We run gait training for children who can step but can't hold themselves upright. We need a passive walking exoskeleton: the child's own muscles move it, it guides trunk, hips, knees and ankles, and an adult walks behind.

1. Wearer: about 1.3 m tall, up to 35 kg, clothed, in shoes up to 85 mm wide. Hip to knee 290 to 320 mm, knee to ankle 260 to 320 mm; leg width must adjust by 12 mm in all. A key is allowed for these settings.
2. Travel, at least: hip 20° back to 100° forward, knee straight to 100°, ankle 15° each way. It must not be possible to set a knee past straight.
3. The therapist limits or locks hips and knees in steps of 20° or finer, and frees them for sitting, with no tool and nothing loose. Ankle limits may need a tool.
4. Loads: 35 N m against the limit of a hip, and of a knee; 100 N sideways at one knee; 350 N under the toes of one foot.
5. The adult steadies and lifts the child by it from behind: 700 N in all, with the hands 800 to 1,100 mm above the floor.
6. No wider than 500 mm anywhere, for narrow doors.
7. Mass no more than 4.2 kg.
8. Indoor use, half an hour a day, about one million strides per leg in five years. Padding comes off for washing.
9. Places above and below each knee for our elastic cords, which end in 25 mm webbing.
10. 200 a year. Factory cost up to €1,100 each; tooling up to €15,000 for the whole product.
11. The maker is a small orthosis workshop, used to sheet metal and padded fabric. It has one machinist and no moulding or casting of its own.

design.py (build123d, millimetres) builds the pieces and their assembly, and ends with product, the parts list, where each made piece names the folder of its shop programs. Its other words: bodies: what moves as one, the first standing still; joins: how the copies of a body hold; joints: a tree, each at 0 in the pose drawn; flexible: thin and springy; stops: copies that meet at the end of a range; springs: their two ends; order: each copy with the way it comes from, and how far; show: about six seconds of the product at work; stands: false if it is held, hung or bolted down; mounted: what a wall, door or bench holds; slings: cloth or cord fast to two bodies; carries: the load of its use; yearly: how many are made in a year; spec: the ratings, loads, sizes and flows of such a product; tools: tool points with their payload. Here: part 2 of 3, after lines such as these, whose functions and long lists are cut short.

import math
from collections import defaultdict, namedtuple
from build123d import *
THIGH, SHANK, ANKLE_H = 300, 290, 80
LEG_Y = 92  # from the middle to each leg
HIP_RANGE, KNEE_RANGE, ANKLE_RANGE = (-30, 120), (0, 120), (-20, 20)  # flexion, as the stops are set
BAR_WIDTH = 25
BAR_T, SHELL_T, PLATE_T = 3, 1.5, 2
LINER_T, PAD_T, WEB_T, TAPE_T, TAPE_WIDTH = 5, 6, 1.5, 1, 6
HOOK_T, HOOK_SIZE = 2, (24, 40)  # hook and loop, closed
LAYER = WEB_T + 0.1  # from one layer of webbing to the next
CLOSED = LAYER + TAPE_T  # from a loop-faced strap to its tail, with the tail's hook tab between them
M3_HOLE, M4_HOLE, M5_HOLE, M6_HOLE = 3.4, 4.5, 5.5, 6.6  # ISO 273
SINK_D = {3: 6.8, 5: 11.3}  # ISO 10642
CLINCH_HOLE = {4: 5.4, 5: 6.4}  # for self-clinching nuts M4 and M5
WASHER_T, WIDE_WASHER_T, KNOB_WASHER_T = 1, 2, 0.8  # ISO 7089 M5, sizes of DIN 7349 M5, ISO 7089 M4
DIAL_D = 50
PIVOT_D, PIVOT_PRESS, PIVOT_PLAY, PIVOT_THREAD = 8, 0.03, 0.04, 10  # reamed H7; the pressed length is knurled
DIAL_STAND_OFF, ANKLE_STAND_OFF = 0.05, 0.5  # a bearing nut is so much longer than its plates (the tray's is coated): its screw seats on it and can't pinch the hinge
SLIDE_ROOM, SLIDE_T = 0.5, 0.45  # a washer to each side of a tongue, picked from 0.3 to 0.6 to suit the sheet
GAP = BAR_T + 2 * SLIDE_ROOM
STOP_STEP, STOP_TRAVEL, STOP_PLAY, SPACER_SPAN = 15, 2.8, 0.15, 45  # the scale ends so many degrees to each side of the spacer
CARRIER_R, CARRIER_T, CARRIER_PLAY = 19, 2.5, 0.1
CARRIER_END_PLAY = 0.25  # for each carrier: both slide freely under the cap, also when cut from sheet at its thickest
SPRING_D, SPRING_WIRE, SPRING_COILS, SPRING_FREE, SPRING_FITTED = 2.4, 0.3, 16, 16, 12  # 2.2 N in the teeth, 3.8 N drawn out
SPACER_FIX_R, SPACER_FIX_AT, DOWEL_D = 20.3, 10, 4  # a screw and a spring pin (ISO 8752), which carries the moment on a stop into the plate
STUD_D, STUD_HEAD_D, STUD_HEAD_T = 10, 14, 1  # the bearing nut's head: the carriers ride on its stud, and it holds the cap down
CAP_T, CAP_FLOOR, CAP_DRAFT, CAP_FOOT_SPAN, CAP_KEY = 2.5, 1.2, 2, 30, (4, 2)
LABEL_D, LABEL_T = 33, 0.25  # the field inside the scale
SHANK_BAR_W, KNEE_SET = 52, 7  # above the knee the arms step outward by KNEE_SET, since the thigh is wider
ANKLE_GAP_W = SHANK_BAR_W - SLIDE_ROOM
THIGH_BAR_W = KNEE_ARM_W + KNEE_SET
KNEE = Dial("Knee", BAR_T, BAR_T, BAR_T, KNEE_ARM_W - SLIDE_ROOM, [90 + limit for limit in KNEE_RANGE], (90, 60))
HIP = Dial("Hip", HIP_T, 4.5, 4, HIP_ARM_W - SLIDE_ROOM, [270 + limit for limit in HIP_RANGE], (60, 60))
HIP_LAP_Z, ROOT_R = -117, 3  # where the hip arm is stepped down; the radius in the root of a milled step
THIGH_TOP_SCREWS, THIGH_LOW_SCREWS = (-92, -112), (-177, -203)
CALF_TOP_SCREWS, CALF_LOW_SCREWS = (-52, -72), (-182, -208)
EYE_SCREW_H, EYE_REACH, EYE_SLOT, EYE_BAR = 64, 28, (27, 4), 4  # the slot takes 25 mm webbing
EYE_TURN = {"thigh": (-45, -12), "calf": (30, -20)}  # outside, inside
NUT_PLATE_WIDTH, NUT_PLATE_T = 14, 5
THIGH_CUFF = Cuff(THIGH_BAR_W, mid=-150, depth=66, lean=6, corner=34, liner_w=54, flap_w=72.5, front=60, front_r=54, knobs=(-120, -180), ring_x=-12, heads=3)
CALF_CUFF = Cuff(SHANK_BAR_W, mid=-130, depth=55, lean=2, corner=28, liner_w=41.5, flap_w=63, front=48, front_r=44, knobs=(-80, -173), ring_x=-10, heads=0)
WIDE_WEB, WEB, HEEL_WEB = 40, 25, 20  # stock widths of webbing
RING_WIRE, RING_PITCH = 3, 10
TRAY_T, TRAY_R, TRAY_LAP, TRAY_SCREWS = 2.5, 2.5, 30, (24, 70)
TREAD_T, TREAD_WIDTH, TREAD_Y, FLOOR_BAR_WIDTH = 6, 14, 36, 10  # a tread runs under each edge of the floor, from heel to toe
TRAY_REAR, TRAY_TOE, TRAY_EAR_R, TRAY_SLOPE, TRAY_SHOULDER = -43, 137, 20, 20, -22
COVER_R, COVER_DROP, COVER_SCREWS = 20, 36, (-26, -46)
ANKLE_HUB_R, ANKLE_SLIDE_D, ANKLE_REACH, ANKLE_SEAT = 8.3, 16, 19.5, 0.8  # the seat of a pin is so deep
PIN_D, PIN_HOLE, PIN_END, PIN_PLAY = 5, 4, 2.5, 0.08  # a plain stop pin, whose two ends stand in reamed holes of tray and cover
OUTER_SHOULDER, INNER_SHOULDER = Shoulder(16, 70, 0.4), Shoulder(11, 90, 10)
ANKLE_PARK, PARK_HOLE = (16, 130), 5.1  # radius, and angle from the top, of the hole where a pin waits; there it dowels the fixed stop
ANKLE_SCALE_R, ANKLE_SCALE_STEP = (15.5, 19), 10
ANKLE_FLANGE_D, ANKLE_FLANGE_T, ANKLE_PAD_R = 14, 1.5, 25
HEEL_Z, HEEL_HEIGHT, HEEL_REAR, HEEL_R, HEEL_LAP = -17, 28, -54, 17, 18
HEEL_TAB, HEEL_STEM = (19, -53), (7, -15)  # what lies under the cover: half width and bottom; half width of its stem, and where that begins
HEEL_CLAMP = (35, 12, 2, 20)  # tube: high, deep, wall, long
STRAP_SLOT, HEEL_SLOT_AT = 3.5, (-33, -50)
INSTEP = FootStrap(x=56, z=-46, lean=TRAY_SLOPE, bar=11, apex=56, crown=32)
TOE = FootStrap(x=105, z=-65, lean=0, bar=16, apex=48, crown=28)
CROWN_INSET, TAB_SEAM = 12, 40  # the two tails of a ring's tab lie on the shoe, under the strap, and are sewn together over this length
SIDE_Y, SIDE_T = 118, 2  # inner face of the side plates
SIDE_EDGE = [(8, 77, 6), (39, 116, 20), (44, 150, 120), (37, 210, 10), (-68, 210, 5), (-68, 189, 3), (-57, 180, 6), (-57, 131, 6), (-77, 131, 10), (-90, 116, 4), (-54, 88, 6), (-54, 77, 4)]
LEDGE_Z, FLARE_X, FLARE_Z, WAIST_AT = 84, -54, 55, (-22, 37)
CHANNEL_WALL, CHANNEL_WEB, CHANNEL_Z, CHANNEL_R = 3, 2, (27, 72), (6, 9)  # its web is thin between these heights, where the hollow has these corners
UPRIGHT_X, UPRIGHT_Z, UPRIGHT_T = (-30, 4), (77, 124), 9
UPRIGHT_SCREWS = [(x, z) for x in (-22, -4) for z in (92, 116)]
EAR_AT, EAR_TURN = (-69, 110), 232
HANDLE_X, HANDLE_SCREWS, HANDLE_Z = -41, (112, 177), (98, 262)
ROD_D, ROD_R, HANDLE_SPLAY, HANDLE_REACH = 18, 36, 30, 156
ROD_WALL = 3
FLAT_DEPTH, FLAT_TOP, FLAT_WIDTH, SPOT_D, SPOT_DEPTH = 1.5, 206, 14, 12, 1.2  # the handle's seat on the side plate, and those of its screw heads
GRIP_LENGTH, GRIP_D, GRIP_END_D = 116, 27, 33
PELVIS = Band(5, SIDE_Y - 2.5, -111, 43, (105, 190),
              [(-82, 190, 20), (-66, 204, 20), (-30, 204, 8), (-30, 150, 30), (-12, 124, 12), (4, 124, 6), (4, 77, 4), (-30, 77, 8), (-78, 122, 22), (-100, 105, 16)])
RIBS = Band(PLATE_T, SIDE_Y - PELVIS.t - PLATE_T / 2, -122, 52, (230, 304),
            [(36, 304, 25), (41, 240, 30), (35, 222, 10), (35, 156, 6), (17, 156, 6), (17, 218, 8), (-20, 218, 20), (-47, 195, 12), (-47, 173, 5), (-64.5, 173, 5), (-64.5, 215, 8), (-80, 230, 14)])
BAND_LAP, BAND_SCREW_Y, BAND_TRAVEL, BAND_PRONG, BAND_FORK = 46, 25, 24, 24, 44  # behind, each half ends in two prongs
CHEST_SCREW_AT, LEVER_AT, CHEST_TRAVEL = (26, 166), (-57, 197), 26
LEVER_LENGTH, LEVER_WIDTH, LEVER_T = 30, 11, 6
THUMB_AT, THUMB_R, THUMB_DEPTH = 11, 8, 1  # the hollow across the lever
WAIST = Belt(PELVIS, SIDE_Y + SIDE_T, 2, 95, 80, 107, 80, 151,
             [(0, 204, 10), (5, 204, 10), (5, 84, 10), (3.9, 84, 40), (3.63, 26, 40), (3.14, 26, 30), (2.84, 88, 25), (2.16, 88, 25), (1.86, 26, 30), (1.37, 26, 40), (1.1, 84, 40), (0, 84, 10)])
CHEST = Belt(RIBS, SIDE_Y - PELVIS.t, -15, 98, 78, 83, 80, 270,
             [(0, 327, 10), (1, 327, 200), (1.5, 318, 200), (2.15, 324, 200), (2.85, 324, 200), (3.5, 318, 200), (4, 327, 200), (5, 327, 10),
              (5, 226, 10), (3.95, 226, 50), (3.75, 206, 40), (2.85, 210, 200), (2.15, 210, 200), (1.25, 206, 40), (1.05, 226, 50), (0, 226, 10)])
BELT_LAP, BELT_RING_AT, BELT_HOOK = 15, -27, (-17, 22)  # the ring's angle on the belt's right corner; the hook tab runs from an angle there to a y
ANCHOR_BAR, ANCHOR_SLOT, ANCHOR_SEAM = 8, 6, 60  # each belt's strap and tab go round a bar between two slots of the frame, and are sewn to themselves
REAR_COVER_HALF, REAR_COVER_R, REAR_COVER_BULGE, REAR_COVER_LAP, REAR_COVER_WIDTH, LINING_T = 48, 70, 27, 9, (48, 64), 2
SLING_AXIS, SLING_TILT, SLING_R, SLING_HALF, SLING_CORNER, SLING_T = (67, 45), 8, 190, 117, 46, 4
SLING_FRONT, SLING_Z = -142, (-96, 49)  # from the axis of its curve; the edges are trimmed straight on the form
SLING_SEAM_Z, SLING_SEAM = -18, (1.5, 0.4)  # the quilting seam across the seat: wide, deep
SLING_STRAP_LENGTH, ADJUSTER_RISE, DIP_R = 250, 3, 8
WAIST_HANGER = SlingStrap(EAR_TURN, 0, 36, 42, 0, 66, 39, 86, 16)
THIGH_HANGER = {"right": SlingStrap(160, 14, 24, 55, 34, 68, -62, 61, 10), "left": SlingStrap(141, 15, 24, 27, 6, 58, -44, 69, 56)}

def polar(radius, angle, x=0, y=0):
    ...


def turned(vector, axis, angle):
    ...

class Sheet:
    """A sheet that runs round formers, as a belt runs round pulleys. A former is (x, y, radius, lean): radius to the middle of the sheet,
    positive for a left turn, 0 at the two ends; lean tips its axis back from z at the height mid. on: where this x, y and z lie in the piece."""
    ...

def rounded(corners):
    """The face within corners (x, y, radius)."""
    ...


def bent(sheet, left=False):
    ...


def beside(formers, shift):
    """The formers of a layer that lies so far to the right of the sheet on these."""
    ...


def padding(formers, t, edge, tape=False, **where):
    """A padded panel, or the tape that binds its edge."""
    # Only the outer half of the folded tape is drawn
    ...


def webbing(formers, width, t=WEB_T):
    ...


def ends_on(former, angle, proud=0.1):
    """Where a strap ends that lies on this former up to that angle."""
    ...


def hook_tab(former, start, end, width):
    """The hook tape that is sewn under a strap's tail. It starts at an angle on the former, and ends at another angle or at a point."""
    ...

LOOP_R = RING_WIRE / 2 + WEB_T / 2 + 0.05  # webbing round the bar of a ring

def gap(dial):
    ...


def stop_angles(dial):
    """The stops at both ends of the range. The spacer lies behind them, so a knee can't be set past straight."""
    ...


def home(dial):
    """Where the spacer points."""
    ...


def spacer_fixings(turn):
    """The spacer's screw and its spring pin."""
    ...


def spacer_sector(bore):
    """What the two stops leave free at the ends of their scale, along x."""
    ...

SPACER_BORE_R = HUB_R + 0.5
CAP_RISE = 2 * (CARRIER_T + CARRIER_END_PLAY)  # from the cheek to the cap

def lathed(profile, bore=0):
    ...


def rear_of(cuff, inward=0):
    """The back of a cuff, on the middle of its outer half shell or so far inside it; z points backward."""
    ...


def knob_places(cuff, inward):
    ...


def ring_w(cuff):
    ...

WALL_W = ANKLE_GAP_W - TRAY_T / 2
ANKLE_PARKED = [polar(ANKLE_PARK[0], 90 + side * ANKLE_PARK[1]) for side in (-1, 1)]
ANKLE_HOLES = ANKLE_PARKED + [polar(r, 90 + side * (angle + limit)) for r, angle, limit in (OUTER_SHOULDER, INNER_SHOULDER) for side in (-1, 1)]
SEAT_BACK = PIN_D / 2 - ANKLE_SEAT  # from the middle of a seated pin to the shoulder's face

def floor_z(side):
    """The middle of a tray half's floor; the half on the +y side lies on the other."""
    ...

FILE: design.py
# Half of a stop pin, from the middle of the gap
PIN_HALF = [(PIN_D / 2, GAP / 2 - 0.1), ((PIN_HOLE - PIN_PLAY) / 2, GAP / 2 - 0.1), ((PIN_HOLE - PIN_PLAY) / 2, GAP / 2 + PIN_END - 0.3), ((PIN_HOLE - PIN_PLAY) / 2 - 0.3, GAP / 2 + PIN_END)]


def make_stop_pin():
    return lathed([*[(r, -z) for r, z in PIN_HALF[::-1]], *PIN_HALF])


# The bar's edges point to the ankle's angle; the last tick marks the inner hole.
BAR_EDGE_AT = math.degrees(math.asin(BAR_WIDTH / 2 / COVER_R))
ANKLE_TICKS = [[polar(r, 90 + side * angle) for r in ANKLE_SCALE_R] for side in (-1, 1)
               for angle in (*[BAR_EDGE_AT + n for n in range(ANKLE_RANGE[0], ANKLE_RANGE[1] + 1, ANKLE_SCALE_STEP)], INNER_SHOULDER.angle + INNER_SHOULDER.limit)]


def make_ankle_cover():
    """The outer cheek of the ankle, with the holes for a stop pin to each side of the bar. It holds the pins captive, and comes off to move them."""
    with BuildPart() as part:
        with BuildSketch():
            with Locations((0, -COVER_DROP / 2)):
                SlotCenterToCenter(COVER_DROP, 2 * COVER_R, rotation=90)
        extrude(amount=BAR_T)
        with Locations((0, 0, BAR_T)):
            Hole(PIVOT_D / 2)
            with Locations(*[(0, z) for z in COVER_SCREWS]):
                Hole(M5_HOLE / 2)
            with Locations(*ANKLE_HOLES):
                Hole(PIN_HOLE / 2)
        with BuildSketch(Plane.XY.offset(BAR_T)):
            for a, b in ANKLE_TICKS:
                SlotCenterPoint((Vector(a) + Vector(b)) / 2, b, 0.4)
        extrude(amount=-0.3, mode=Mode.SUBTRACT)
    return part.part


def stop_outline(rear, at=lambda x, z: (x, z)):
    """The fixed stop: two horns, whose round tips meet the bar's outer seats at the ends of the range, on a stem for the cover's screws. rear: its corners behind."""
    (half, low), (stem, neck) = HEEL_TAB, HEEL_STEM
    tip = polar(OUTER_SHOULDER.r, 90 - OUTER_SHOULDER.angle - ANKLE_RANGE[1])
    top, inner, floor = tip[1] + SEAT_BACK - 0.2, tip[0] - PIN_D / 2, polar(INNER_SHOULDER.r, -INNER_SHOULDER.limit)[1] - PIN_D / 2 - 0.3
    horns = [(-half, top, 0), (-inner, top, 0), (-inner, floor, 1), (inner, floor, 1), (inner, top, 0), (half, top, 0)]
    with BuildSketch() as sketch:
        add(rounded([(*at(x, z), r) for x, z, r in [*horns, (half, neck, 4), (stem, neck - 8, 6), (stem, low, stem - 0.5), (-stem, low, stem - 0.5)]] + rear))
        with Locations(*[at(side * tip[0], tip[1]) for side in (-1, 1)]):
            Circle(PIN_D / 2)
        for places, d in (([(0, 0)], 2 * ANKLE_HUB_R + 1.2), ([(0, z) for z in COVER_SCREWS], M5_HOLE), (ANKLE_PARKED, PARK_HOLE)):
            with Locations(*[at(*place) for place in places]):
                Circle(d / 2, mode=Mode.SUBTRACT)
    return sketch.sketch


def make_ankle_stop():
    """It lies under the cover, on the heel band's end, which has the same two horns: together they are as thick as the gap."""
    with BuildPart() as part:
        with BuildSketch():
            add(stop_outline([(-HEEL_STEM[0], HEEL_STEM[1] - 8, 6), (-HEEL_TAB[0], HEEL_STEM[1], 4)]))
        extrude(amount=GAP - PLATE_T)
    return part.part


def ankle_pad(r, t):
    with BuildPart() as part:
        with BuildSketch():
            with Locations((0, -COVER_DROP / 2)):
                SlotCenterToCenter(COVER_DROP, 2 * r, rotation=90)
            Circle(ANKLE_FLANGE_D / 2 + 0.5, mode=Mode.SUBTRACT)
            with Locations(*[(0, z) for z in COVER_SCREWS]):
                Circle(5, mode=Mode.SUBTRACT)
        extrude(amount=t)
    return part.part


def make_ankle_pad():
    return ankle_pad(ANKLE_PAD_R, PAD_T - HOOK_T)


def make_ankle_hook():
    """Hook tape on the tray's wall, which holds the pad."""
    return ankle_pad(COVER_R, HOOK_T)


def heel_band(side):
    """Its front end lies between the tray's wall and the ankle's stop; behind, the half on the +y side runs inside the other."""
    w, rear, half = ANKLE_GAP_W + PLATE_T / 2, HEEL_REAR + PLATE_T * (side > 0), HEEL_TAB[0]
    sheet = Sheet(PLATE_T, [(half, side * w), (rear + HEEL_R, side * (w - HEEL_R), side * HEEL_R), (rear, -side * HEEL_LAP)])
    upper, lower = HEEL_Z + HEEL_HEIGHT / 2, HEEL_Z - HEEL_HEIGHT / 2

    def at(x, z):
        return sheet.spot(0, x, 0, z)

    return sheet.cut_as(stop_outline([(*at(-HEEL_STEM[0], lower), 4), *sheet.outline([(2, lower, 4), (2, upper, 4)]), (*at(-half, upper), 2)], at))


def make_outer_heel_band():
    return bent(heel_band(-1))


def make_inner_heel_band():
    return bent(heel_band(1))


def make_heel_clamp():
    """A sleeve round both heel bands; the knob, in a press nut in its back, squeezes them against its front."""
    high, deep, wall, long = HEEL_CLAMP
    with BuildPart() as part:
        with BuildSketch(Plane.XZ):
            Rectangle(deep, high)
            Rectangle(deep - 2 * wall, high - 2 * wall, mode=Mode.SUBTRACT)
        extrude(amount=long / 2, both=True)
        with Locations(Plane((-deep / 2, 0, 0), z_dir=(-1, 0, 0))):
            Cylinder(CLINCH_HOLE[4] / 2, 2 * wall + 1, mode=Mode.SUBTRACT)
    return part.part


def heel_strap(hook=False):
    """Each end goes through a slot in the tray and back onto the strap, where its hook tab holds."""
    x, rear, r, tail = HEEL_SLOT_AT[0] - STRAP_SLOT / 2 - 0.9, TRAY_REAR - 4, 12, 24
    y = WALL_W - LOOP_R - r + CLOSED
    if hook:
        return hook_tab((rear, y, r - CLOSED / 2), 100, (rear - r + CLOSED / 2, y - tail), HEEL_WEB)
    half = [(rear - r + CLOSED, y - tail), (rear, y, CLOSED - r), (x, WALL_W, LOOP_R), (TRAY_REAR - 1, WALL_W + LOOP_R - 4, 4), (rear, y, r)]
    return webbing(half + [(a, -b, *c) for a, b, *c in half[::-1]], HEEL_WEB)


def ring_height(strap):
    return strap.bar + 3.5 + RING_PITCH / 2


def foot_strap(strap, hook=False):
    """Sewn round the inner wall's bar, it goes over the shoe, through a ring and back onto itself, where its hook tab holds."""
    r, y = strap.crown, strap.apex - strap.crown
    inner, outer = (WALL_W - LOOP_R + LAYER - r, y), (r + CROWN_INSET - WALL_W, y)
    if hook:
        return hook_tab((*outer, -r - CLOSED / 2), 120, (inner[0] - 2, strap.apex + CLOSED / 2), WEB)
    tail = (*inner, LAYER - r)
    return webbing([ends_on(tail, 55), tail, (WALL_W, 0.9, LOOP_R), (WALL_W + LOOP_R - 4, strap.bar + 0.5, 4), (*inner, r), (*outer, r),
                    (-WALL_W, ring_height(strap) + RING_PITCH / 2, -LOOP_R), (*outer, -r - CLOSED), (inner[0] - 2, strap.apex + CLOSED)], WEB)


def foot_tab(strap):
    """It goes round the outer wall's bar, and its outer leg through the ring. Its two tails stand free above the wall, where they are box-stitched together with the ring turned down."""
    low = ring_height(strap) - RING_PITCH / 2
    centre = (strap.crown + CROWN_INSET - WALL_W, strap.apex - strap.crown)
    under, over = (*centre, strap.crown - 2 * LAYER), (*centre, LAYER - strap.crown)
    end = 150 - math.degrees((TAB_SEAM - 10) / strap.crown)
    return webbing([ends_on(under, end, 0.02), under, (LOOP_R + 4 - WALL_W, low, 4), (-WALL_W, 0.9, -LOOP_R), (-WALL_W, low, -LOOP_R), over, ends_on(over, end, 0.02)], WEB)


def make_heel_strap():
    return bent(heel_strap())


def make_instep_strap():
    return bent(foot_strap(INSTEP))


def make_toe_strap():
    return bent(foot_strap(TOE))


def make_instep_tab():
    return bent(foot_tab(INSTEP))


def make_toe_tab():
    return bent(foot_tab(TOE))


# ================================================================ Trunk

def anchor_slots(belt):
    return [(belt.anchor_x + way * (ANCHOR_BAR + ANCHOR_SLOT) / 2, belt.strap_z) for way in (-1, 1)]


def make_side_plate():
    """It carries the waist belt's strap, the sling's eye and the chest support's front screw. Handle and hip bracket clamp it to the pelvic band."""
    with BuildPart() as part:
        with BuildSketch():
            add(rounded(SIDE_EDGE))
            with Locations(CHEST_SCREW_AT):
                SlotCenterToCenter(CHEST_TRAVEL, M5_HOLE, rotation=90, mode=Mode.SUBTRACT)
            with Locations(EAR_AT):
                RectangleRounded(*EYE_SLOT, 1, rotation=EAR_TURN - 90, mode=Mode.SUBTRACT)
            with Locations(*anchor_slots(WAIST)):
                SlotCenterToCenter(WIDE_WEB - 2, ANCHOR_SLOT, rotation=90, mode=Mode.SUBTRACT)
        extrude(amount=SIDE_T)
        for places, d in (([(HANDLE_X, z) for z in HANDLE_SCREWS], M6_HOLE), ([LEVER_AT, *UPRIGHT_SCREWS], M5_HOLE)):
            with Locations(*[(*at, SIDE_T) for at in places]):
                Hole(d / 2)
    return part.part


BRACKET_FACE = LEG_Y + HIP.gap_w - SIDE_Y - SIDE_T  # from the bracket's seat on the side plate


def bracket_outline(flare=False):
    """The right hip bracket as seen from outside: the hinge's plate, the channel and the upright. Behind the channel only the web goes on, as a flare."""
    (rear, front), top, r, waist = UPRIGHT_X, UPRIGHT_Z[1], DIAL_D / 2, WAIST_AT[0]
    lean = math.degrees(math.atan2(LEDGE_Z, front) - math.acos(r / math.hypot(front, LEDGE_Z)))
    edge = [(rear, LEDGE_Z, 10), (FLARE_X, LEDGE_Z, 2), (FLARE_X, FLARE_Z, 5)] if flare else [(rear, LEDGE_Z, 20)]
    with BuildSketch() as sketch:
        add(rounded([(*polar(r, lean), 0), (front, LEDGE_Z, 20), (front, top, 6), (rear, top, 6), *edge, (*WAIST_AT, 16), (waist, 0, 0)]))
        Circle(r)
        fillet(sketch.vertices().filter_by(lambda v: abs(v.X - waist) < 0.01 and 0 < v.Y < r), 10)
    return sketch.sketch


def channel_outline(thin=False):
    """The hollow of the bracket, or that part of it where the web is thin."""
    low, high = CHANNEL_Z[0] if thin else -DIAL_D, CHANNEL_Z[1]
    with BuildSketch() as sketch:
        add(bracket_outline())
        offset(amount=-CHANNEL_WALL)
        with Locations((0, low)):
            Rectangle(2 * DIAL_D, high - low, align=(Align.CENTER, Align.MIN), mode=Mode.INTERSECT)
        for z, r in list(zip(CHANNEL_Z, CHANNEL_R))[not thin:]:
            fillet(sketch.vertices().filter_by_position(Axis.Y, z - 0.01, z + 0.01), r)
    return sketch.sketch


def bracket_boss():
    with BuildSketch() as sketch:
        with Locations(Rot(0, 0, home(HIP))):
            add(spacer_sector(SPACER_BORE_R))
    return sketch.sketch


def hip_bracket(left=False):
    """The plate of the hip's hinge, with the hinge's spacer as a boss; z points outward from its seat."""
    (low, high), (screw, dowel) = UPRIGHT_Z, spacer_fixings(home(HIP))
    with BuildPart() as part:
        with BuildSketch():
            add(bracket_outline())
        extrude(amount=BRACKET_FACE)
        with BuildSketch(Plane.XY.offset(BRACKET_FACE)):
            add(bracket_outline(flare=True))
        extrude(amount=-CHANNEL_WEB)
        with BuildSketch(Plane.YZ):  # from the side: the channel stands off the upright
            add(rounded([(low, 0, 0), (high, 0, 0), (high, UPRIGHT_T, 0), (LEDGE_Z, UPRIGHT_T, ROOT_R), (LEDGE_Z, BRACKET_FACE, 0),
                         (-DIAL_D, BRACKET_FACE, 0), (-DIAL_D, UPRIGHT_T, 0), (low, UPRIGHT_T, ROOT_R)]))
        extrude(amount=2 * DIAL_D, both=True, mode=Mode.INTERSECT)
        for thin, web in ((False, HIP.plate), (True, CHANNEL_WEB)):
            with BuildSketch():
                add(channel_outline(thin))
            extrude(amount=BRACKET_FACE - web, mode=Mode.SUBTRACT)
        with BuildSketch(Plane.XY.offset(BRACKET_FACE)):
            add(bracket_boss())
        extrude(amount=gap(HIP))
        for places, d in (([(0, 0)], PIVOT_D), ([screw], M3_HOLE), ([dowel], DOWEL_D), (UPRIGHT_SCREWS, 5)):
            with Locations(*places):
                Hole(d / 2)
        if left:
            mirror(about=Plane.XZ, mode=Mode.REPLACE)
    return part.part


def band_screws(band):
    return [(y * BAND_SCREW_Y, z) for y in (-1, 1) for z in (band.z[0] + BAND_PRONG / 2, band.z[1] - BAND_PRONG / 2)]


def band_half(band, side, thread):
    """Half of a band round the back; the right half lies outside and has the slots that set the width, the left the holes for their threads."""
    rear, r, (low, high) = band.rear + band.t * (side > 0), band.corner, band.z
    sheet = Sheet(band.t, [(0, side * band.y), (rear + r, side * (band.y - r), side * r), (rear, -side * BAND_LAP)])
    tip, root = -side * (BAND_LAP if side < 0 else BAND_SCREW_Y + 8), side * (BAND_FORK if band is PELVIS else band.y - r)
    prongs = [(tip, low, 8), (tip, low + BAND_PRONG, 8), (root, low + BAND_PRONG, 12), (root, high - BAND_PRONG, 12), (tip, high - BAND_PRONG, 8), (tip, high, 8)]
    with BuildSketch() as flat:
        add(rounded([(*sheet.spot(0, x, 0, z), r) for x, z, r in band.edge] + [(*sheet.spot(1, 0, y, z), r) for y, z, r in prongs]))
        with Locations(*[sheet.spot(1, 0, y, z) for y, z in band_screws(band)]):
            if side > 0:
                Circle(thread / 2, mode=Mode.SUBTRACT)
            else:
                SlotCenterToCenter(BAND_TRAVEL, M5_HOLE, mode=Mode.SUBTRACT)
    return sheet, flat.sketch


def pelvic_band(side):
    """The hip bracket's screws go through it, and the handle's into it. It ends behind the waist belt's strap."""
    sheet, blank = band_half(PELVIS, side, 5)
    with BuildSketch() as flat:
        add(blank)
        for places, d in (([(HANDLE_X, z) for z in HANDLE_SCREWS], 6), (UPRIGHT_SCREWS, M5_HOLE)):
            with Locations(*[sheet.spot(0, x, 0, z) for x, z in places]):
                Circle(d / 2, mode=Mode.SUBTRACT)
        with Locations(sheet.spot(0, LEVER_AT[0], 0, LEVER_AT[1])):
            Rectangle(M5_HOLE, M5_HOLE, mode=Mode.SUBTRACT)  # the square neck of DIN 603 M5
    return sheet.cut_as(flat.sketch)


def countersunk_band(side):
    with BuildPart() as part:
        add(pelvic_band(side).folded())
        with Locations(*[Plane((x, side * (SIDE_Y - PELVIS.t), z), z_dir=(0, -side, 0)) for x, z in UPRIGHT_SCREWS]):
            CounterSinkHole(M5_HOLE / 2, SINK_D[5] / 2, PELVIS.t, counter_sink_angle=90)
    return part.part


def chest_support(side):
    # Its two legs slide up and down inside the frame, the front one on a packing as thick as the pelvic band
    sheet, blank = band_half(RIBS, side, CLINCH_HOLE[5])
    with BuildSketch() as flat:
        add(blank)
        with Locations(sheet.spot(0, CHEST_SCREW_AT[0], 0, CHEST_SCREW_AT[1])):
            Circle(CLINCH_HOLE[5] / 2, mode=Mode.SUBTRACT)
        with Locations(sheet.spot(0, LEVER_AT[0], 0, LEVER_AT[1])):
            SlotCenterToCenter(CHEST_TRAVEL + 5, M5_HOLE, rotation=90, mode=Mode.SUBTRACT)
        with Locations(*[sheet.spot(0, x, 0, z) for x, z in anchor_slots(CHEST)]):
            SlotCenterToCenter(WIDE_WEB, ANCHOR_SLOT, rotation=90, mode=Mode.SUBTRACT)
    return sheet.cut_as(flat.sketch)


def lever_blank():
    with BuildPart() as part:
        with BuildSketch():
            half = LEVER_WIDTH / 2
            side = [(-half, half, 3), (8, half, 6), (13, half - 1.5, 10), (LEVER_LENGTH - half, half - 1, 3)]
            add(rounded([*[(x, -y, r) for x, y, r in side], *side[::-1]]))
        extrude(amount=LEVER_T)
        with Locations((0, 0, LEVER_T)):
            Hole(5 / 2)
    return part.part


def make_clamp_lever():
    """A wing nut on a carriage bolt: it clamps the chest support at its height. The bolt is turned by quarters until the lever points back when tight."""
    with BuildPart() as part:
        add(lever_blank())
        with Locations((THUMB_AT, 0, LEVER_T - THUMB_DEPTH + THUMB_R)):
            Cylinder(THUMB_R, 2 * LEVER_WIDTH, rotation=(90, 0, 0), mode=Mode.SUBTRACT)
    return part.part


HANDLE_Y = SIDE_Y + SIDE_T + ROD_D / 2 - FLAT_DEPTH


def handle(left=False):
    with BuildPart() as part:
        with BuildLine(Plane.XZ.rotated((0, 0, 180 + HANDLE_SPLAY))) as path:
            FilletPolyline((0, HANDLE_Z[0]), (0, HANDLE_Z[1]), (HANDLE_REACH, HANDLE_Z[1]), radius=ROD_R)
        with BuildSketch(Plane.XY.offset(HANDLE_Z[0])):
            Circle(ROD_D / 2)
            Circle(ROD_D / 2 - ROD_WALL, mode=Mode.SUBTRACT)
        sweep(path=path.wire())
        chamfer([face.outer_wire().edge() for face in part.faces().filter_by(GeomType.PLANE)], 0.5)
        with BuildSketch(Plane.XZ.offset(FLAT_DEPTH - ROD_D / 2)):
            SlotCenterPoint((0, HANDLE_Z[0]), (0, FLAT_TOP), FLAT_WIDTH)
        extrude(amount=-2 * FLAT_DEPTH, mode=Mode.SUBTRACT)
        with Locations(Plane.XZ.offset(ROD_D / 2)):
            with Locations(*[(0, z) for z in HANDLE_SCREWS]):
                CounterBoreHole(M6_HOLE / 2, SPOT_D / 2, SPOT_DEPTH, ROD_D)
        if left:
            mirror(about=Plane.XZ, mode=Mode.REPLACE)
    return part.part


def belt_back(belt):
    """The x of a belt's outer face behind."""
    return belt.band.rear + 1.5 * belt.band.t + HOOK_T


BELT_STEP = LINER_T + TAPE_T + 0.1  # the right end overlaps the left


def belt_panel(belt, tape=False):
    rear, r, front, big = belt_back(belt) + LINER_T / 2, belt.rear_r, belt.front, belt.front_r
    return padding([(front, -BELT_LAP), (front - big, belt.half - big, big), (rear + r, belt.half - r, r), (rear + r, r - belt.half, r),
                    (front + BELT_STEP - big, big - belt.half, big), (front + BELT_STEP, BELT_LAP)], LINER_T, belt.edge, tape)


def belt_corner(belt, side):
    """The centre of one of the belt's front corners, and the radius there of a strap that lies on it, with hook tape between."""
    return (belt.front + BELT_STEP * (side < 0) - belt.front_r, side * (belt.half - belt.front_r)), belt.front_r + (LINER_T + WEB_T) / 2 + TAPE_T


def belt_hook():
    """The hook tape under a belt's strap or tab, from the centre of the right corner; both belts have the same corners."""
    return hook_tab((0, 0, WAIST.front_r + (LINER_T + TAPE_T) / 2), -85, -45, WIDE_WEB)


def belt_ring(belt, along=0):
    """The middle of the ring, or a point so far from it toward the left."""
    centre, r = belt_corner(belt, -1)
    return polar(along, BELT_RING_AT + 90, *polar(r + TAPE_T + LOOP_R, BELT_RING_AT, *centre))


def anchored(belt, side, layers):
    """The formers of a strap's end: from its seam, so many layers up, it goes out through the frame's front slot, round the bar, and forward along the belt."""
    (centre, r), level, corner = belt_corner(belt, side), belt.half + (LINER_T + WEB_T) / 2 + TAPE_T, 1.05
    rear, front, crown = belt.anchor_x - ANCHOR_BAR / 2 + corner, belt.anchor_x + ANCHOR_BAR / 2 - corner, belt.frame_y - corner
    path = [(front + ANCHOR_SLOT, level + layers * LAYER + LOOP_R, -LOOP_R), (front, crown, LOOP_R), (rear, crown, LOOP_R), (rear, level + LOOP_R, LOOP_R)]
    seam = (*centre, side * (r + layers * LAYER))
    return [ends_on(seam, side * (90 - math.degrees(ANCHOR_SEAM / r)), 0.02), seam, *[(x, side * y, side * radius) for x, y, radius in path], (*centre, -side * r)]


def belt_tab(belt):
    """A loop round the frame's right bar and the ring, along the belt's right end; its two ends overlap, and are sewn together."""
    centre, r = belt_corner(belt, -1)
    over = (*centre, -r - LAYER)
    return webbing([*anchored(belt, -1, 2), (*belt_ring(belt, -RING_PITCH / 2), -LOOP_R), over, ends_on(over, -88, 0.02)], WIDE_WEB)


def belt_strap(belt, hook=False):
    """Hook tape holds the belt to it at the left side only, so the belt's ends slide over each other under it. It runs through the ring and back onto itself.
    It has a loop face all along, and a two-faced hook tab, which holds anywhere on the tail, closes it."""
    right, r = belt_corner(belt, -1)
    if hook:
        return hook_tab((*right, r + CLOSED / 2), BELT_HOOK[0], (right[0] + r + CLOSED / 2, BELT_HOOK[1]), WIDE_WEB)
    step = (right[0] + r - 30, BELT_HOOK[1], -30)
    return webbing([*anchored(belt, 1, 1), step, (*right, -r), (*belt_ring(belt, RING_PITCH / 2), LOOP_R), (*right, r + CLOSED), (right[0] + r + CLOSED, BELT_HOOK[1] + 3)], WIDE_WEB)


def rear_cover(outer, tape=False, lining=False):
    """One of two flaps that arch over the screws of a band. Each is sewn to the belt, and the outer one closes on the inner (hook and loop)."""
    lift, half, (end, middle) = (LINER_T + LINING_T + TAPE_T) * outer, REAR_COVER_HALF, REAR_COVER_WIDTH
    arch = (REAR_COVER_R - REAR_COVER_BULGE, 0, REAR_COVER_R + lift)
    formers = [(0, half), (-9 - lift, half - 13, 13), arch, polar(5, 270 + REAR_COVER_LAP, *polar(arch[2], 180 + REAR_COVER_LAP, *arch[:2]))]
    edge = [(station, way * y, r) for way in (1, -1) for station, y, r in [(0, end, 0), (1.7, middle, 30), (3, middle, 4)][::way]]
    if lining:
        return padding(beside(formers, -(LINER_T + LINING_T) / 2), LINING_T, edge, on=Plane.XZ)
    return padding(formers, LINER_T, edge, tape, on=Plane.XZ)


def seat(inward=0):
    """The shape of the seat, so far under the sling's outer face."""
    far, half, r = SLING_R - inward, SLING_HALF - inward, SLING_CORNER - inward
    with BuildPart() as part:
        with BuildSketch():
            add(rounded([(0, -half, 0), (0, half, 0), (far, half, r), (far, -half, r)]))
        revolve(axis=Axis.Y)
    return part.part

def seat_panel(proud, beyond):
    """The sling, so much thicker on each face and so much larger all round."""
    with BuildPart() as part:
        add(seat(-proud))
        add(seat(SLING_T + proud), mode=Mode.SUBTRACT)
        with Locations((SLING_FRONT + beyond, 0, sum(SLING_Z) / 2)):
            Box(SLING_R, 3 * SLING_HALF, SLING_Z[1] - SLING_Z[0] + 2 * beyond, align=(Align.MAX, Align.CENTER, Align.CENTER), mode=Mode.INTERSECT)
    return part.part


def make_sling():
    with BuildPart() as seam:
        with Locations((0, 0, SLING_SEAM_Z)):
            Box(3 * SLING_R, 3 * SLING_HALF, SLING_SEAM[0])
        add(seat(SLING_SEAM[1]), mode=Mode.SUBTRACT)
    with BuildPart() as part:
        add(seat_panel(0, 0))
        add(seam.part, mode=Mode.SUBTRACT)
    return part.part


def sling_binding():
    with BuildPart() as part:
        add(seat_panel(TAPE_T, TAPE_T))
        add(seat_panel(2 * TAPE_T, TAPE_T - TAPE_WIDTH), mode=Mode.SUBTRACT)
        add(seat_panel(0, 0), mode=Mode.SUBTRACT)
    return part.part


def hanger(strap):
    """From its tail it weaves through the adjuster, goes round the bar of its eye at the origin, weaves back, and runs along x to the sling, to which it is sewn."""
    def at(x, y):
        return polar(y, strap.dip + 90, *polar(x, strap.dip))

    tight, wide, last = LOOP_R, LOOP_R + LAYER, strap.adjuster + RING_PITCH
    near, middle, far = (at(strap.adjuster + n * RING_PITCH, ADJUSTER_RISE) for n in (-1, 0, 1))
    dip = (*at(last + 4, ADJUSTER_RISE - wide - DIP_R), -DIP_R)
    former = (strap.bend, dip[1] + DIP_R - strap.radius)
    x, y = polar(SLING_STRAP_LENGTH, -strap.angle, *polar(strap.radius, 90 - strap.angle))
    sheet = Sheet(WEB_T, [at(last + strap.tail, ADJUSTER_RISE - tight), (*far, -tight), (*middle, wide), (*near, -tight), (0, 0, LOOP_R + LAYER / 2), (*near, wide), (*middle, -tight), (*far, wide),
                          *[dip] * (strap.dip > 0), (*former, -strap.radius, strap.skew), (former[0] + x / math.cos(math.radians(strap.skew)), former[1] + y, 0, strap.skew)])
    with BuildSketch() as flat:
        Rectangle(SLING_STRAP_LENGTH, WEB, align=(Align.MIN, Align.CENTER))
    return sheet.cut_as(flat.sketch)


def make_right_hip_bracket():
    return hip_bracket()


def make_left_hip_bracket():
    return hip_bracket(left=True)


def make_right_pelvic_band():
    return countersunk_band(-1)


def make_left_pelvic_band():
    return countersunk_band(1)


def make_right_chest_support():
    return bent(chest_support(-1))


def make_left_chest_support():
    return bent(chest_support(1))


def make_right_handle():
    return handle()


def make_left_handle():
    return handle(left=True)


def make_waist_belt():
    return bent(belt_panel(WAIST))


def make_waist_tab():
    return bent(belt_tab(WAIST))


def make_waist_strap():
    return bent(belt_strap(WAIST))


def make_chest_belt():
    return bent(belt_panel(CHEST))


def make_chest_tab():
    return bent(belt_tab(CHEST))


def make_chest_strap():
    return bent(belt_strap(CHEST))


def make_rear_cover():
    return bent(rear_cover(outer=True))


def make_rear_cover_lining():
    return bent(rear_cover(outer=True, lining=True))


def make_rear_flap():
    return bent(rear_cover(outer=False))


def make_rear_flap_lining():
    return bent(rear_cover(outer=False, lining=True))


def make_right_upper_sling_strap():
    return bent(hanger(WAIST_HANGER))


def make_left_upper_sling_strap():
    return bent(hanger(WAIST_HANGER), left=True)


def make_right_lower_sling_strap():
    return bent(hanger(THIGH_HANGER["right"]))


def make_left_lower_sling_strap():
    return bent(hanger(THIGH_HANGER["left"]), left=True)


# ================================================================ Standard parts

def socket(part, top, flats, depth):
    with BuildPart() as screw:
        add(part)
        with BuildSketch(Plane.XY.offset(top)):
            RegularPolygon(flats / 2, 6, major_radius=False)
        extrude(amount=-depth, mode=Mode.SUBTRACT)
    return screw.part


def button_screw(d, length):  # ISO 7380
    head, high, key = {3: (5.7, 1.65, 2), 5: (9.5, 2.75, 3), 6: (10.5, 3.3, 4)}[d]
    with BuildPart() as part:
        with BuildSketch(Plane.XZ):
            with BuildLine():
                Polyline((0.6 * key, high), (0, high), (0, -length), (d / 2 - 0.6, -length), (d / 2, 0.6 - length), (d / 2, 0), (head / 2, 0), (head / 2, 0.4))
                RadiusArc((head / 2, 0.4), (0.6 * key, high), -0.55 * head)
            make_face()
        revolve(axis=Axis.Z)
    return socket(part.part, high, key, 0.6 * high)


def cap_screw(length):  # ISO 4762 M3
    return socket(lathed([(1.2, -length), (1.5, 0.3 - length), (1.5, 0), (2.75, 0), (2.75, 2.7), (2.5, 3)]), 3, 2.5, 1.6)


def washer(bore, d, t):
    return lathed([(d / 2, 0), (d / 2, t)], bore)


def clinch_nut(d, body):
    return lathed([(CLINCH_HOLE[d] / 2, -0.9), (CLINCH_HOLE[d] / 2, 0), (body / 2, 0), (body / 2, 2)], d)


def make_carriage_bolt():  # DIN 603 M5x16
    with BuildPart() as part:
        add(lathed([(2, -16), (2.5, -15.5), (2.5, 0), (6.5, 0), (6.5, 0.6), (4.5, 2.2), (2, 3)]))
        Box(5, 5, 3.5, align=(Align.CENTER, Align.CENTER, Align.MAX))
    return part.part


def knob(stud):
    with BuildPart() as part:
        add(lathed([(1.6, -stud), (2, 0.4 - stud), (2, 0), (4.5, 0), (4.5, 6), (6.5, 6.5), (7, 7), (7, 12), (6, 13)]))
        with BuildSketch(Plane.XY.offset(6)):
            with PolarLocations(7.4, 12):
                Circle(1)
        extrude(amount=7, mode=Mode.SUBTRACT)
    return part.part


def ring(width, bars=2):
    """A ring of welded wire for webbing of that width, which runs along y; with three bars it is an adjuster."""
    span = (bars - 1) * RING_PITCH
    with BuildPart() as part:
        with BuildLine() as frame:
            FilletPolyline(*[(x * (width + 3 + RING_WIRE) / 2, y * span / 2) for x, y in ((-1, -1), (1, -1), (1, 1), (-1, 1))], radius=2.5, close=True)
        with BuildSketch(Plane.YZ):
            with Locations((-span / 2, 0)):
                Circle(RING_WIRE / 2)
        sweep(path=frame.wire())
        if bars == 3:
            Cylinder(RING_WIRE / 2 - 0.05, width + 3 + RING_WIRE, rotation=(0, 90, 0))
    return part.part


def make_tube_plug():
    """Its three thin ribs fold back as it is pushed in."""
    bore = ROD_D / 2 - ROD_WALL
    ribs = [point for z in (-8, -5.5, -3) for point in ((bore - 1, z), (bore + 0.25, z + 0.4), (bore + 0.25, z + 0.7), (bore - 1, z + 0.7))]
    with BuildPart() as part:
        add(lathed([*ribs, (bore - 1, 0), (bore + 1.3, 0), (bore + 1.3, 0.7), (bore, 1.4)]))
        Cylinder(bore - 2, 8, align=(Align.CENTER, Align.CENTER, Align.MAX), mode=Mode.SUBTRACT)
    return part.part


def spring_pin(length):  # ISO 8752, drawn as it sits in its holes
    with BuildPart() as part:
        add(lathed([(DOWEL_D / 2 - 0.3, 0), (DOWEL_D / 2, 0.7), (DOWEL_D / 2, length - 0.7), (DOWEL_D / 2 - 0.3, length)], DOWEL_D - 1.6))
        Box(DOWEL_D, 0.4, 3 * length, align=(Align.MIN, Align.CENTER, Align.CENTER), mode=Mode.SUBTRACT)
    return part.part


def sunk_screw(d, length):  # ISO 10642
    head, key = 1.12 * d, {3: 2, 5: 3}[d]
    return socket(lathed([(0.4 * d, -length), (d / 2, 0.1 * d - length), (d / 2, d / 2 - head), (head, 0)]), 0, key, 0.4 * d)


def make_grip():
    """Along z, with the tube's end at the origin."""
    tip, r, end = 4, GRIP_D / 2, GRIP_END_D / 2
    start = tip - GRIP_LENGTH
    with BuildPart() as part:
        with BuildSketch(Plane.XZ):
            add(rounded([(0, 0, 0), (ROD_D / 2, 0, 0), (ROD_D / 2, start, 0), (r + 1, start, 2), (r - 1, start + 16, 40), (r + 1, start + 55, 150), (r, -30, 60), (end + 1, -5, 8), (end - 7, tip, 4), (0, tip, 0)]))
        revolve(axis=Axis.Z)
    return part.part


# ================================================================ Where each copy lies, what holds it, and the order of assembly

# Every screw that goes into a tapped hole has medium threadlocker.
# "tie" stands for webbing that goes round a bar and is sewn, or fixed by hook and loop, to itself
# Bindings, hook tapes and the straps of cuffs and sling are sewn flat, before their panels are fitted; the order lays each in its place singly
# Lengths, widths and the chest support's height are set in slots and then clamped; they are drawn as set, with no joint
# Each stop of a dial is drawn at its end of the scale; its release is a joint, its way round the scale is not

PLACES, BODIES, JOINS, ORDER = defaultdict(list), defaultdict(list, trunk=[]), [], []
JOINTS, STOPS, SPRINGS, SLINGS = [], [], [], []
SIDES = {"right": -1, "left": 1}
FORWARD, UP = Vector(1, 0, 0), Vector(0, 0, 1)


class Link:
    """A body and a frame on it. side is -1 or 1 along y; w is measured that way from the frame's middle."""

    def __init__(self, body, frame):
        self.body, self.frame = body, frame

    def put(self, piece, at=Location()):
        PLACES[piece].append(self.frame * at)
        BODIES[self.body].append(f"{piece}-{len(PLACES[piece])}")
        return BODIES[self.body][-1]

    def flat(self, piece, side, w, t, x=0, z=0, turn=0):
        """A flat piece between w and w + t, seen as from the right."""
        return self.put(piece, Pos(x, side * w + t * (side > 0), z) * Rot(90, 0, 0) * Rot(0, 0, turn))

    def facing(self, piece, side, w, x=0, z=0, turn=0, way=1):
        """A piece whose z points away from the middle, or toward it."""
        return self.put(piece, Plane((x, side * w, z), x_dir=(polar(1, turn)[0], 0, polar(1, turn)[1]), z_dir=(0, side * way, 0)).location)

    def point(self, at):
        return list((self.frame * Pos(at)).position)

    def way(self, direction):
        return (self.frame * Pos(direction)).position - self.frame.position


def step(copies, way, travel=30):
    """The copies come from that way; a number is a side."""
    way = Vector(0, way, 0) if isinstance(way, int) else way
    return {"put": [copies] if isinstance(copies, str) else list(copies), "from": [round(v, 4) for v in way], "travel": travel}


def first(copy):
    return {"put": [copy]}


def laid(copy, how):
    return {"put": [copy], "in_place": how}


def group(name, steps):
    ORDER.append({"group": name, "steps": steps})
    return "@" + name


def join(how, host, *copies):
    JOINS.extend([copy, host, how] for copy in copies)


def joint(name, upper, lower, axis, limits, now):
    JOINTS.append({"name": name, "type": "hinge", "on": upper.body, "moves": lower.body, "at": list(lower.frame.position), "axis": [0, axis, 0],
                   "range": [limit - now for limit in limits], "holds_by": "load"})  # the child's leg moves it and holds it
    return JOINTS[-1]


def bushed(link, tongue, piece, side, w, t, z=0):
    """A tongue between w and w + t with its bush pressed in."""
    bush = link.facing(piece, side, w + t, z=z)
    join("press", tongue, bush)
    return group(f"{tongue} with its bush", [first(tongue), step(bush, side, 15)])


def dial_stop(name, dial, fork, side, angle, level, nut):
    """A stop with its carrier, the lower or the upper one, and its spring. Returns these, and the way in which it is drawn out."""
    slider, out = Link(name, fork.frame), Vector(polar(1, angle)[0], 0, polar(1, angle)[1])
    w = dial.gap_w + gap(dial) + dial.cheek + CARRIER_END_PLAY / 2 + level * (CARRIER_T + CARRIER_END_PLAY / 2)
    block, carrier = slider.facing(f"{dial.name} stop", side, dial.gap_w, turn=angle), slider.facing("Stop carrier", side, w, turn=angle)
    seats = [Vector(0, side * (w + CARRIER_T / 2), 0) - out * (STUD_D / 2 + length) for length in (0, SPRING_FITTED)]
    spring = fork.put("Stop spring", Plane(seats[0], z_dir=-out).location)
    join("press", carrier, block)
    JOINTS.append({"name": name, "type": "slide", "on": fork.body, "moves": name, "at": fork.point(seats[0]), "axis": list(fork.way(out)), "range": [0, STOP_TRAVEL]})
    STOPS.extend({"joint": name, "at": at, "between": [carrier, nut]} for at in (0, STOP_TRAVEL))
    SPRINGS.append({"copy": spring, "from": [fork.body, fork.point(seats[0])], "to": [name, fork.point(seats[1])]})
    return block, carrier, spring, fork.way(out)


def dial_hinge(name, axis, dial, fork, link, side, plate, blade):
    """fork is the plate's link and link the tongue's; both have their origins on the axis."""
    hip, inside, turn = dial is HIP, dial.gap_w, home(dial)
    back, face, (screw, dowel) = inside - dial.plate, inside + gap(dial) + dial.cheek, spacer_fixings(turn)
    nut = fork.facing("Hip bearing nut" if hip else "Dial bearing nut", side, face)
    cheek = fork.flat("Hip cheek" if hip else "Hinge cheek", side, face - dial.cheek, dial.cheek, turn=turn)
    cap, label = fork.facing("Dial cap", side, face + CAP_RISE, turn=turn), fork.facing("Dial label", side, face + CAP_RISE + CAP_T - LABEL_T)
    limits = ("extension", "flexion")
    blocks, carriers, springs, ways = zip(*[dial_stop(f"{name} {limit} stop", dial, fork, side, angle, level, nut) for level, (limit, angle) in enumerate(zip(limits, stop_angles(dial)))])
    toothed = group(f"{name} cheek with its stops", [first(cheek), *[step(block, way, 12) for block, way in zip(blocks, ways)]])
    unit = group(f"{name} dial", [first(nut), *[step(copy, -side) for copy in (cap, carriers[1], springs[1], carriers[0], springs[0], toothed)], step(label, side, 10)])
    layers = [fork.facing("Dial washer", side, inside), bushed(link, blade, "Hip bush" if hip else "Pivot bush", side, inside + SLIDE_ROOM, dial.t),
              fork.facing("Dial washer", side, inside + gap(dial), way=-1), *([] if hip else [fork.flat("Hinge spacer", side, inside, gap(dial), turn=turn)]), unit]
    dowel = fork.facing("Hip spring pin" if hip else "Spring pin", side, face, *dowel, turn=turn, way=-1)
    screws = [fork.facing("Hip spacer screw" if hip else "Spacer screw", side, back, *screw, way=-1), fork.facing("Screw M5x8", side, back - DIAL_STAND_OFF, way=-1)]
    if hip:
        pads = [fork.flat("Hip pad", side, inside - BRACKET_FACE + UPRIGHT_T - PAD_T, PAD_T)]
    else:
        pads = [fork.flat("Knee hook", side, back - HOOK_T, HOOK_T), fork.flat("Knee pad", side, back - PAD_T, PAD_T - HOOK_T)]
        join("sew", *pads)  # hook and loop, so that the pad comes off for washing
    join("press", cheek, nut, dowel)
    join("glue", cap, label)
    join("glue", plate, pads[0])  # self-adhesive; the hip's pad peels off for the screws under it
    STOPS.extend({"joint": axis["name"], "at": at, "between": [blade, block]} for at, block in zip(axis["range"], blocks))
    return group(name, [first(plate), *[step(copy, side) for copy in layers], step(dowel, -side), step(screws, -side), *[step(copy, -side) for copy in pads]])


def build_foot(hand, axis, foot, shank):
    """The foot with its two ankle bars: each half is built alone, then the two are screwed together."""
    inside, outside, up = ANKLE_GAP_W - TRAY_T, ANKLE_GAP_W + GAP + BAR_T, foot.way(UP)
    trays, halves = {-1: foot.put("Lower tray half"), 1: foot.put("Upper tray half")}, {}
    for side, tray in trays.items():
        nut = foot.facing("Ankle bearing nut", side, inside, way=-1)
        nuts = [foot.facing("Press nut M5", side, inside, z=z, way=-1) for z in COVER_SCREWS]
        bar, stop = shank.flat("Ankle bar", side, SHANK_BAR_W, BAR_T, z=-SHANK, turn=180), foot.flat("Ankle stop", side, ANKLE_GAP_W + PLATE_T, GAP - PLATE_T)
        layers = [foot.facing("Sliding washer", side, ANKLE_GAP_W), bushed(shank, bar, "Pivot bush", side, SHANK_BAR_W, BAR_T, -SHANK), foot.facing("Sliding washer", side, ANKLE_GAP_W + GAP, way=-1),
                  foot.put("Inner heel band" if side > 0 else "Outer heel band"), stop]
        screws = [foot.facing("Screw M5x8", side, outside + ANKLE_STAND_OFF)] + [foot.facing("Screw M5x12", side, outside, z=z) for z in COVER_SCREWS]
        pins = [foot.facing("Stop pin", side, ANKLE_GAP_W + GAP / 2, *at) for at in ANKLE_PARKED]
        cover = foot.facing("Ankle cover", side, ANKLE_GAP_W + GAP, turn=90 + 90 * side)
        hook, pad = foot.flat("Ankle hook", side, inside - HOOK_T, HOOK_T), foot.flat("Ankle pad", side, inside - PAD_T, PAD_T - HOOK_T)
        join("press", tray, nut, *nuts)
        join("glue", tray, hook)  # self-adhesive
        join("sew", hook, pad)  # hook and loop, so that the pad comes off for washing
        STOPS.extend({"joint": axis["name"], "at": at, "between": [bar, stop]} for at in axis["range"])
        halves[side] = group(f"{tray} with its ankle", [first(tray), step([nut, *nuts], -side, 15), *[step(copy, side, 90) for copy in layers], step(pins, side), step(cover, side), step(screws, side), step(hook, -side, 15), step(pad, -side, 15)])
    treads = [foot.put(piece, Pos((TRAY_REAR + TRAY_TOE) / 2, side * TREAD_Y, -ANKLE_H)) for piece, side in (("Tread", -1), ("Upper tread", 1))]
    for tray, runner in zip(trays.values(), treads):
        join("glue", tray, runner)
    cavity = HEEL_REAR + 1.5 * PLATE_T + 2 * HEEL_CLAMP[2] - HEEL_CLAMP[1]
    clamp = foot.put("Heel clamp", Pos(cavity + HEEL_CLAMP[1] / 2 - HEEL_CLAMP[2], 0, HEEL_Z))
    nut = foot.put("Press nut M4", Pos(cavity, 0, HEEL_Z) * Rot(0, 90, 0))
    join("press", clamp, nut)  # against a mandrel in the sleeve
    clamp = group(f"{hand} heel clamp", [first(clamp), {"put": [nut], "path": [[round(v, 4) for v in foot.way(FORWARD * 2)], [0, HEEL_CLAMP[3], 0]]}])
    steps = [first(halves[-1]), step(clamp, 1, 50), step(halves[1], 1, 100), step(treads, -up),
             step(foot.put("Floor nut bar", Pos(sum(TRAY_SCREWS) / 2, 0, TREAD_T - BAR_T - ANKLE_H)), -up),
             step([foot.put("Floor screw", Pos(x, 0, floor_z(1) + TRAY_T / 2)) for x in TRAY_SCREWS], up, 15)]
    steps.append(step(foot.put("Heel knob", Pos(HEEL_REAR - PLATE_T / 2 - 8, 0, HEEL_Z) * Rot(0, -90, 0)), foot.way(-FORWARD)))
    heel = foot.put("Heel strap", Pos(0, 0, HEEL_SLOT_AT[1]))
    hooks = [foot.put("Heel hook tab", Pos(0, 0, HEEL_SLOT_AT[1]) * Rot(turn, 0, 0)) for turn in (0, 180)]
    for tray in trays.values():
        join("tie", tray, heel)
    join("sew", heel, *hooks)
    steps += [laid(copy, "threaded") for copy in (heel, *hooks)]
    for name, strap in (("Instep", INSTEP), ("Toe", TOE)):
        inward, up = Vector(0, -SIDES[hand], 0), turned(UP, (0, 1, 0), strap.lean)
        at = Plane((strap.x, 0, strap.z), x_dir=inward, z_dir=inward.cross(up)).location
        loop, tab, band = foot.put("Narrow ring", at * Pos(-WALL_W, ring_height(strap)) * Rot(0, 90, 0)), foot.put(f"{name} tab", at), foot.put(f"{name} strap", at)
        hook = foot.put(f"{name} hook tab", at)
        join("tie", trays[-SIDES[hand]], band)
        join("tie", trays[SIDES[hand]], tab)
        join("tie", loop, band, tab)
        join("sew", band, hook)
        steps += [step(loop, SIDES[hand]), *[laid(copy, "threaded") for copy in (tab, band, hook)]]
    return group(f"{hand} foot", steps)


def bar_screws(link, side, bar_w, heights, plate, screw, washers=False, shim=0):
    """The steps that clamp a bar in the channel of a shell."""
    face = bar_w + BAR_T + SHELL_T
    return ([step(link.flat(plate, side, bar_w - shim - NUT_PLATE_T, NUT_PLATE_T, z=sum(heights) / 2), -side, 15)]
            + [step([link.facing("Wide washer", side, face, z=z) for z in heights], side, 10) for _ in range(washers)]
            + [step([link.facing(screw, side, face + WIDE_WASHER_T * washers, z=z) for z in heights], side, 15)])


def build_leg_side(hand, side, axis, thigh, shank):
    """One knee hinge with its two half shells; outside is the side of the hip hinge."""
    outside, knee = side == SIDES[hand], Link(thigh.body, thigh.frame * Pos(0, 0, -THIGH))
    name = f"{hand} {'outer' if outside else 'inner'}"
    blade, plate = knee.put("Mirrored knee upper arm" if side > 0 else "Knee upper arm"), shank.flat("Knee lower arm", side, SHANK_BAR_W, BAR_T)
    hinge = dial_hinge(f"{name} knee", axis, KNEE, shank, knee, side, plate, blade)
    shells = []
    for link, cuff, piece, nuts in ((thigh, THIGH_CUFF, f"{name} thigh shell".capitalize(), not outside), (shank, CALF_CUFF, "Plain calf shell" if side > 0 else "Slotted calf shell", side > 0)):
        shell = link.put(piece)
        shells.append(shell)
        if nuts:
            nuts = [link.put("Press nut M4", at * Rot(180, 0, 0)) for at in knob_places(cuff, 1.5 * SHELL_T)]
            join("press", shell, *nuts)
            shells[-1] = group(f"{shell} with nuts", [first(shell), step(nuts, link.way(-rear_of(cuff).z_dir), 10)])
    top, below = CALF_TOP_SCREWS
    turn = {limb: angles[not outside] for limb, angles in EYE_TURN.items()}
    return shells, group(f"{name} side", [
        first(hinge),
        step(knee.flat("Strap eye", side, THIGH_BAR_W + BAR_T, PLATE_T, z=EYE_SCREW_H, turn=turn["thigh"]), side),
        step(knee.facing("Eye washer", side, THIGH_BAR_W + BAR_T + PLATE_T, z=EYE_SCREW_H), side),
        step(knee.facing("Screw M5x6", side, THIGH_BAR_W + BAR_T + PLATE_T + WASHER_T, z=EYE_SCREW_H), side),
        step(shells[0], side), *([] if outside else bar_screws(thigh, side, THIGH_BAR_W, THIGH_LOW_SCREWS, "Long nut plate", "Screw M5x10")),
        step(shells[1], side), step(shank.flat("Strap eye", side, SHANK_BAR_W - PLATE_T, PLATE_T, z=top, turn=turn["calf"]), -side, 15),
        step(shank.facing("Wide washer", side, SHANK_BAR_W, z=below, way=-1), -side, 15),  # as thick as the eye beside it
        *bar_screws(shank, side, SHANK_BAR_W, CALF_TOP_SCREWS, "Short nut plate", "Screw M5x14", washers=True, shim=PLATE_T)])


def dress_cuff(hand, limb, link, cuff, z, shell):
    """The steps that line and strap a cuff."""
    side = SIDES[hand]
    hook = link.put("Hook pad", rear_of(cuff, 1.5 * SHELL_T + HOOK_T).location)
    lining, tape, band = (link.put(f"{hand} {limb} {piece}".capitalize()) for piece in ("liner", "binding", "strap"))
    loop = link.facing("Wide ring", side, ring_w(cuff), cuff.ring_x, z, turn=90)
    tab = link.put(f"{limb} hook tab".capitalize(), Pos(0, 0, z) * Rot(180 * (side > 0), 0, 0))
    join("glue", shell, hook)
    join("sew", band, tab)
    join("sew", lining, tape, band)
    join("sew", lining, hook)  # hook and loop, so that the liner comes out for washing
    join("tie", loop, band)
    return [step(hook, link.way(-rear_of(cuff).z_dir), 15), laid(lining, "wound"), laid(tape, "wound"), step(loop, side), laid(band, "threaded"), laid(tab, "threaded")]


def hanger_frame(strap, side, x, y, z):
    along = Vector(polar(1, strap.turn)[0], 0, polar(1, strap.turn)[1])
    across = along.cross(Vector(0, -1, 0))
    return Plane((x, side * y, z), x_dir=turned(along, across, side * (strap.tilt + strap.dip)), z_dir=across).location


def hang(trunk, link, piece, strap, side, at, eye, sling):
    """The steps that hang the sling on an eye of that link."""
    band = link.put(piece, at)
    adjuster = link.put("Adjuster", at * Rot(0, 0, -side * strap.dip) * Pos(strap.adjuster, -side * ADJUSTER_RISE) * Rot(90, 0, 0) * Rot(0, 0, 90))
    join("sew", sling, band)  # a box stitch over its last 40
    join("tie", adjuster, band)
    join("tie", eye, band)
    if link is not trunk:
        SLINGS.append([band, trunk.body, link.body])
    return [step(adjuster, side), laid(band, "threaded")]
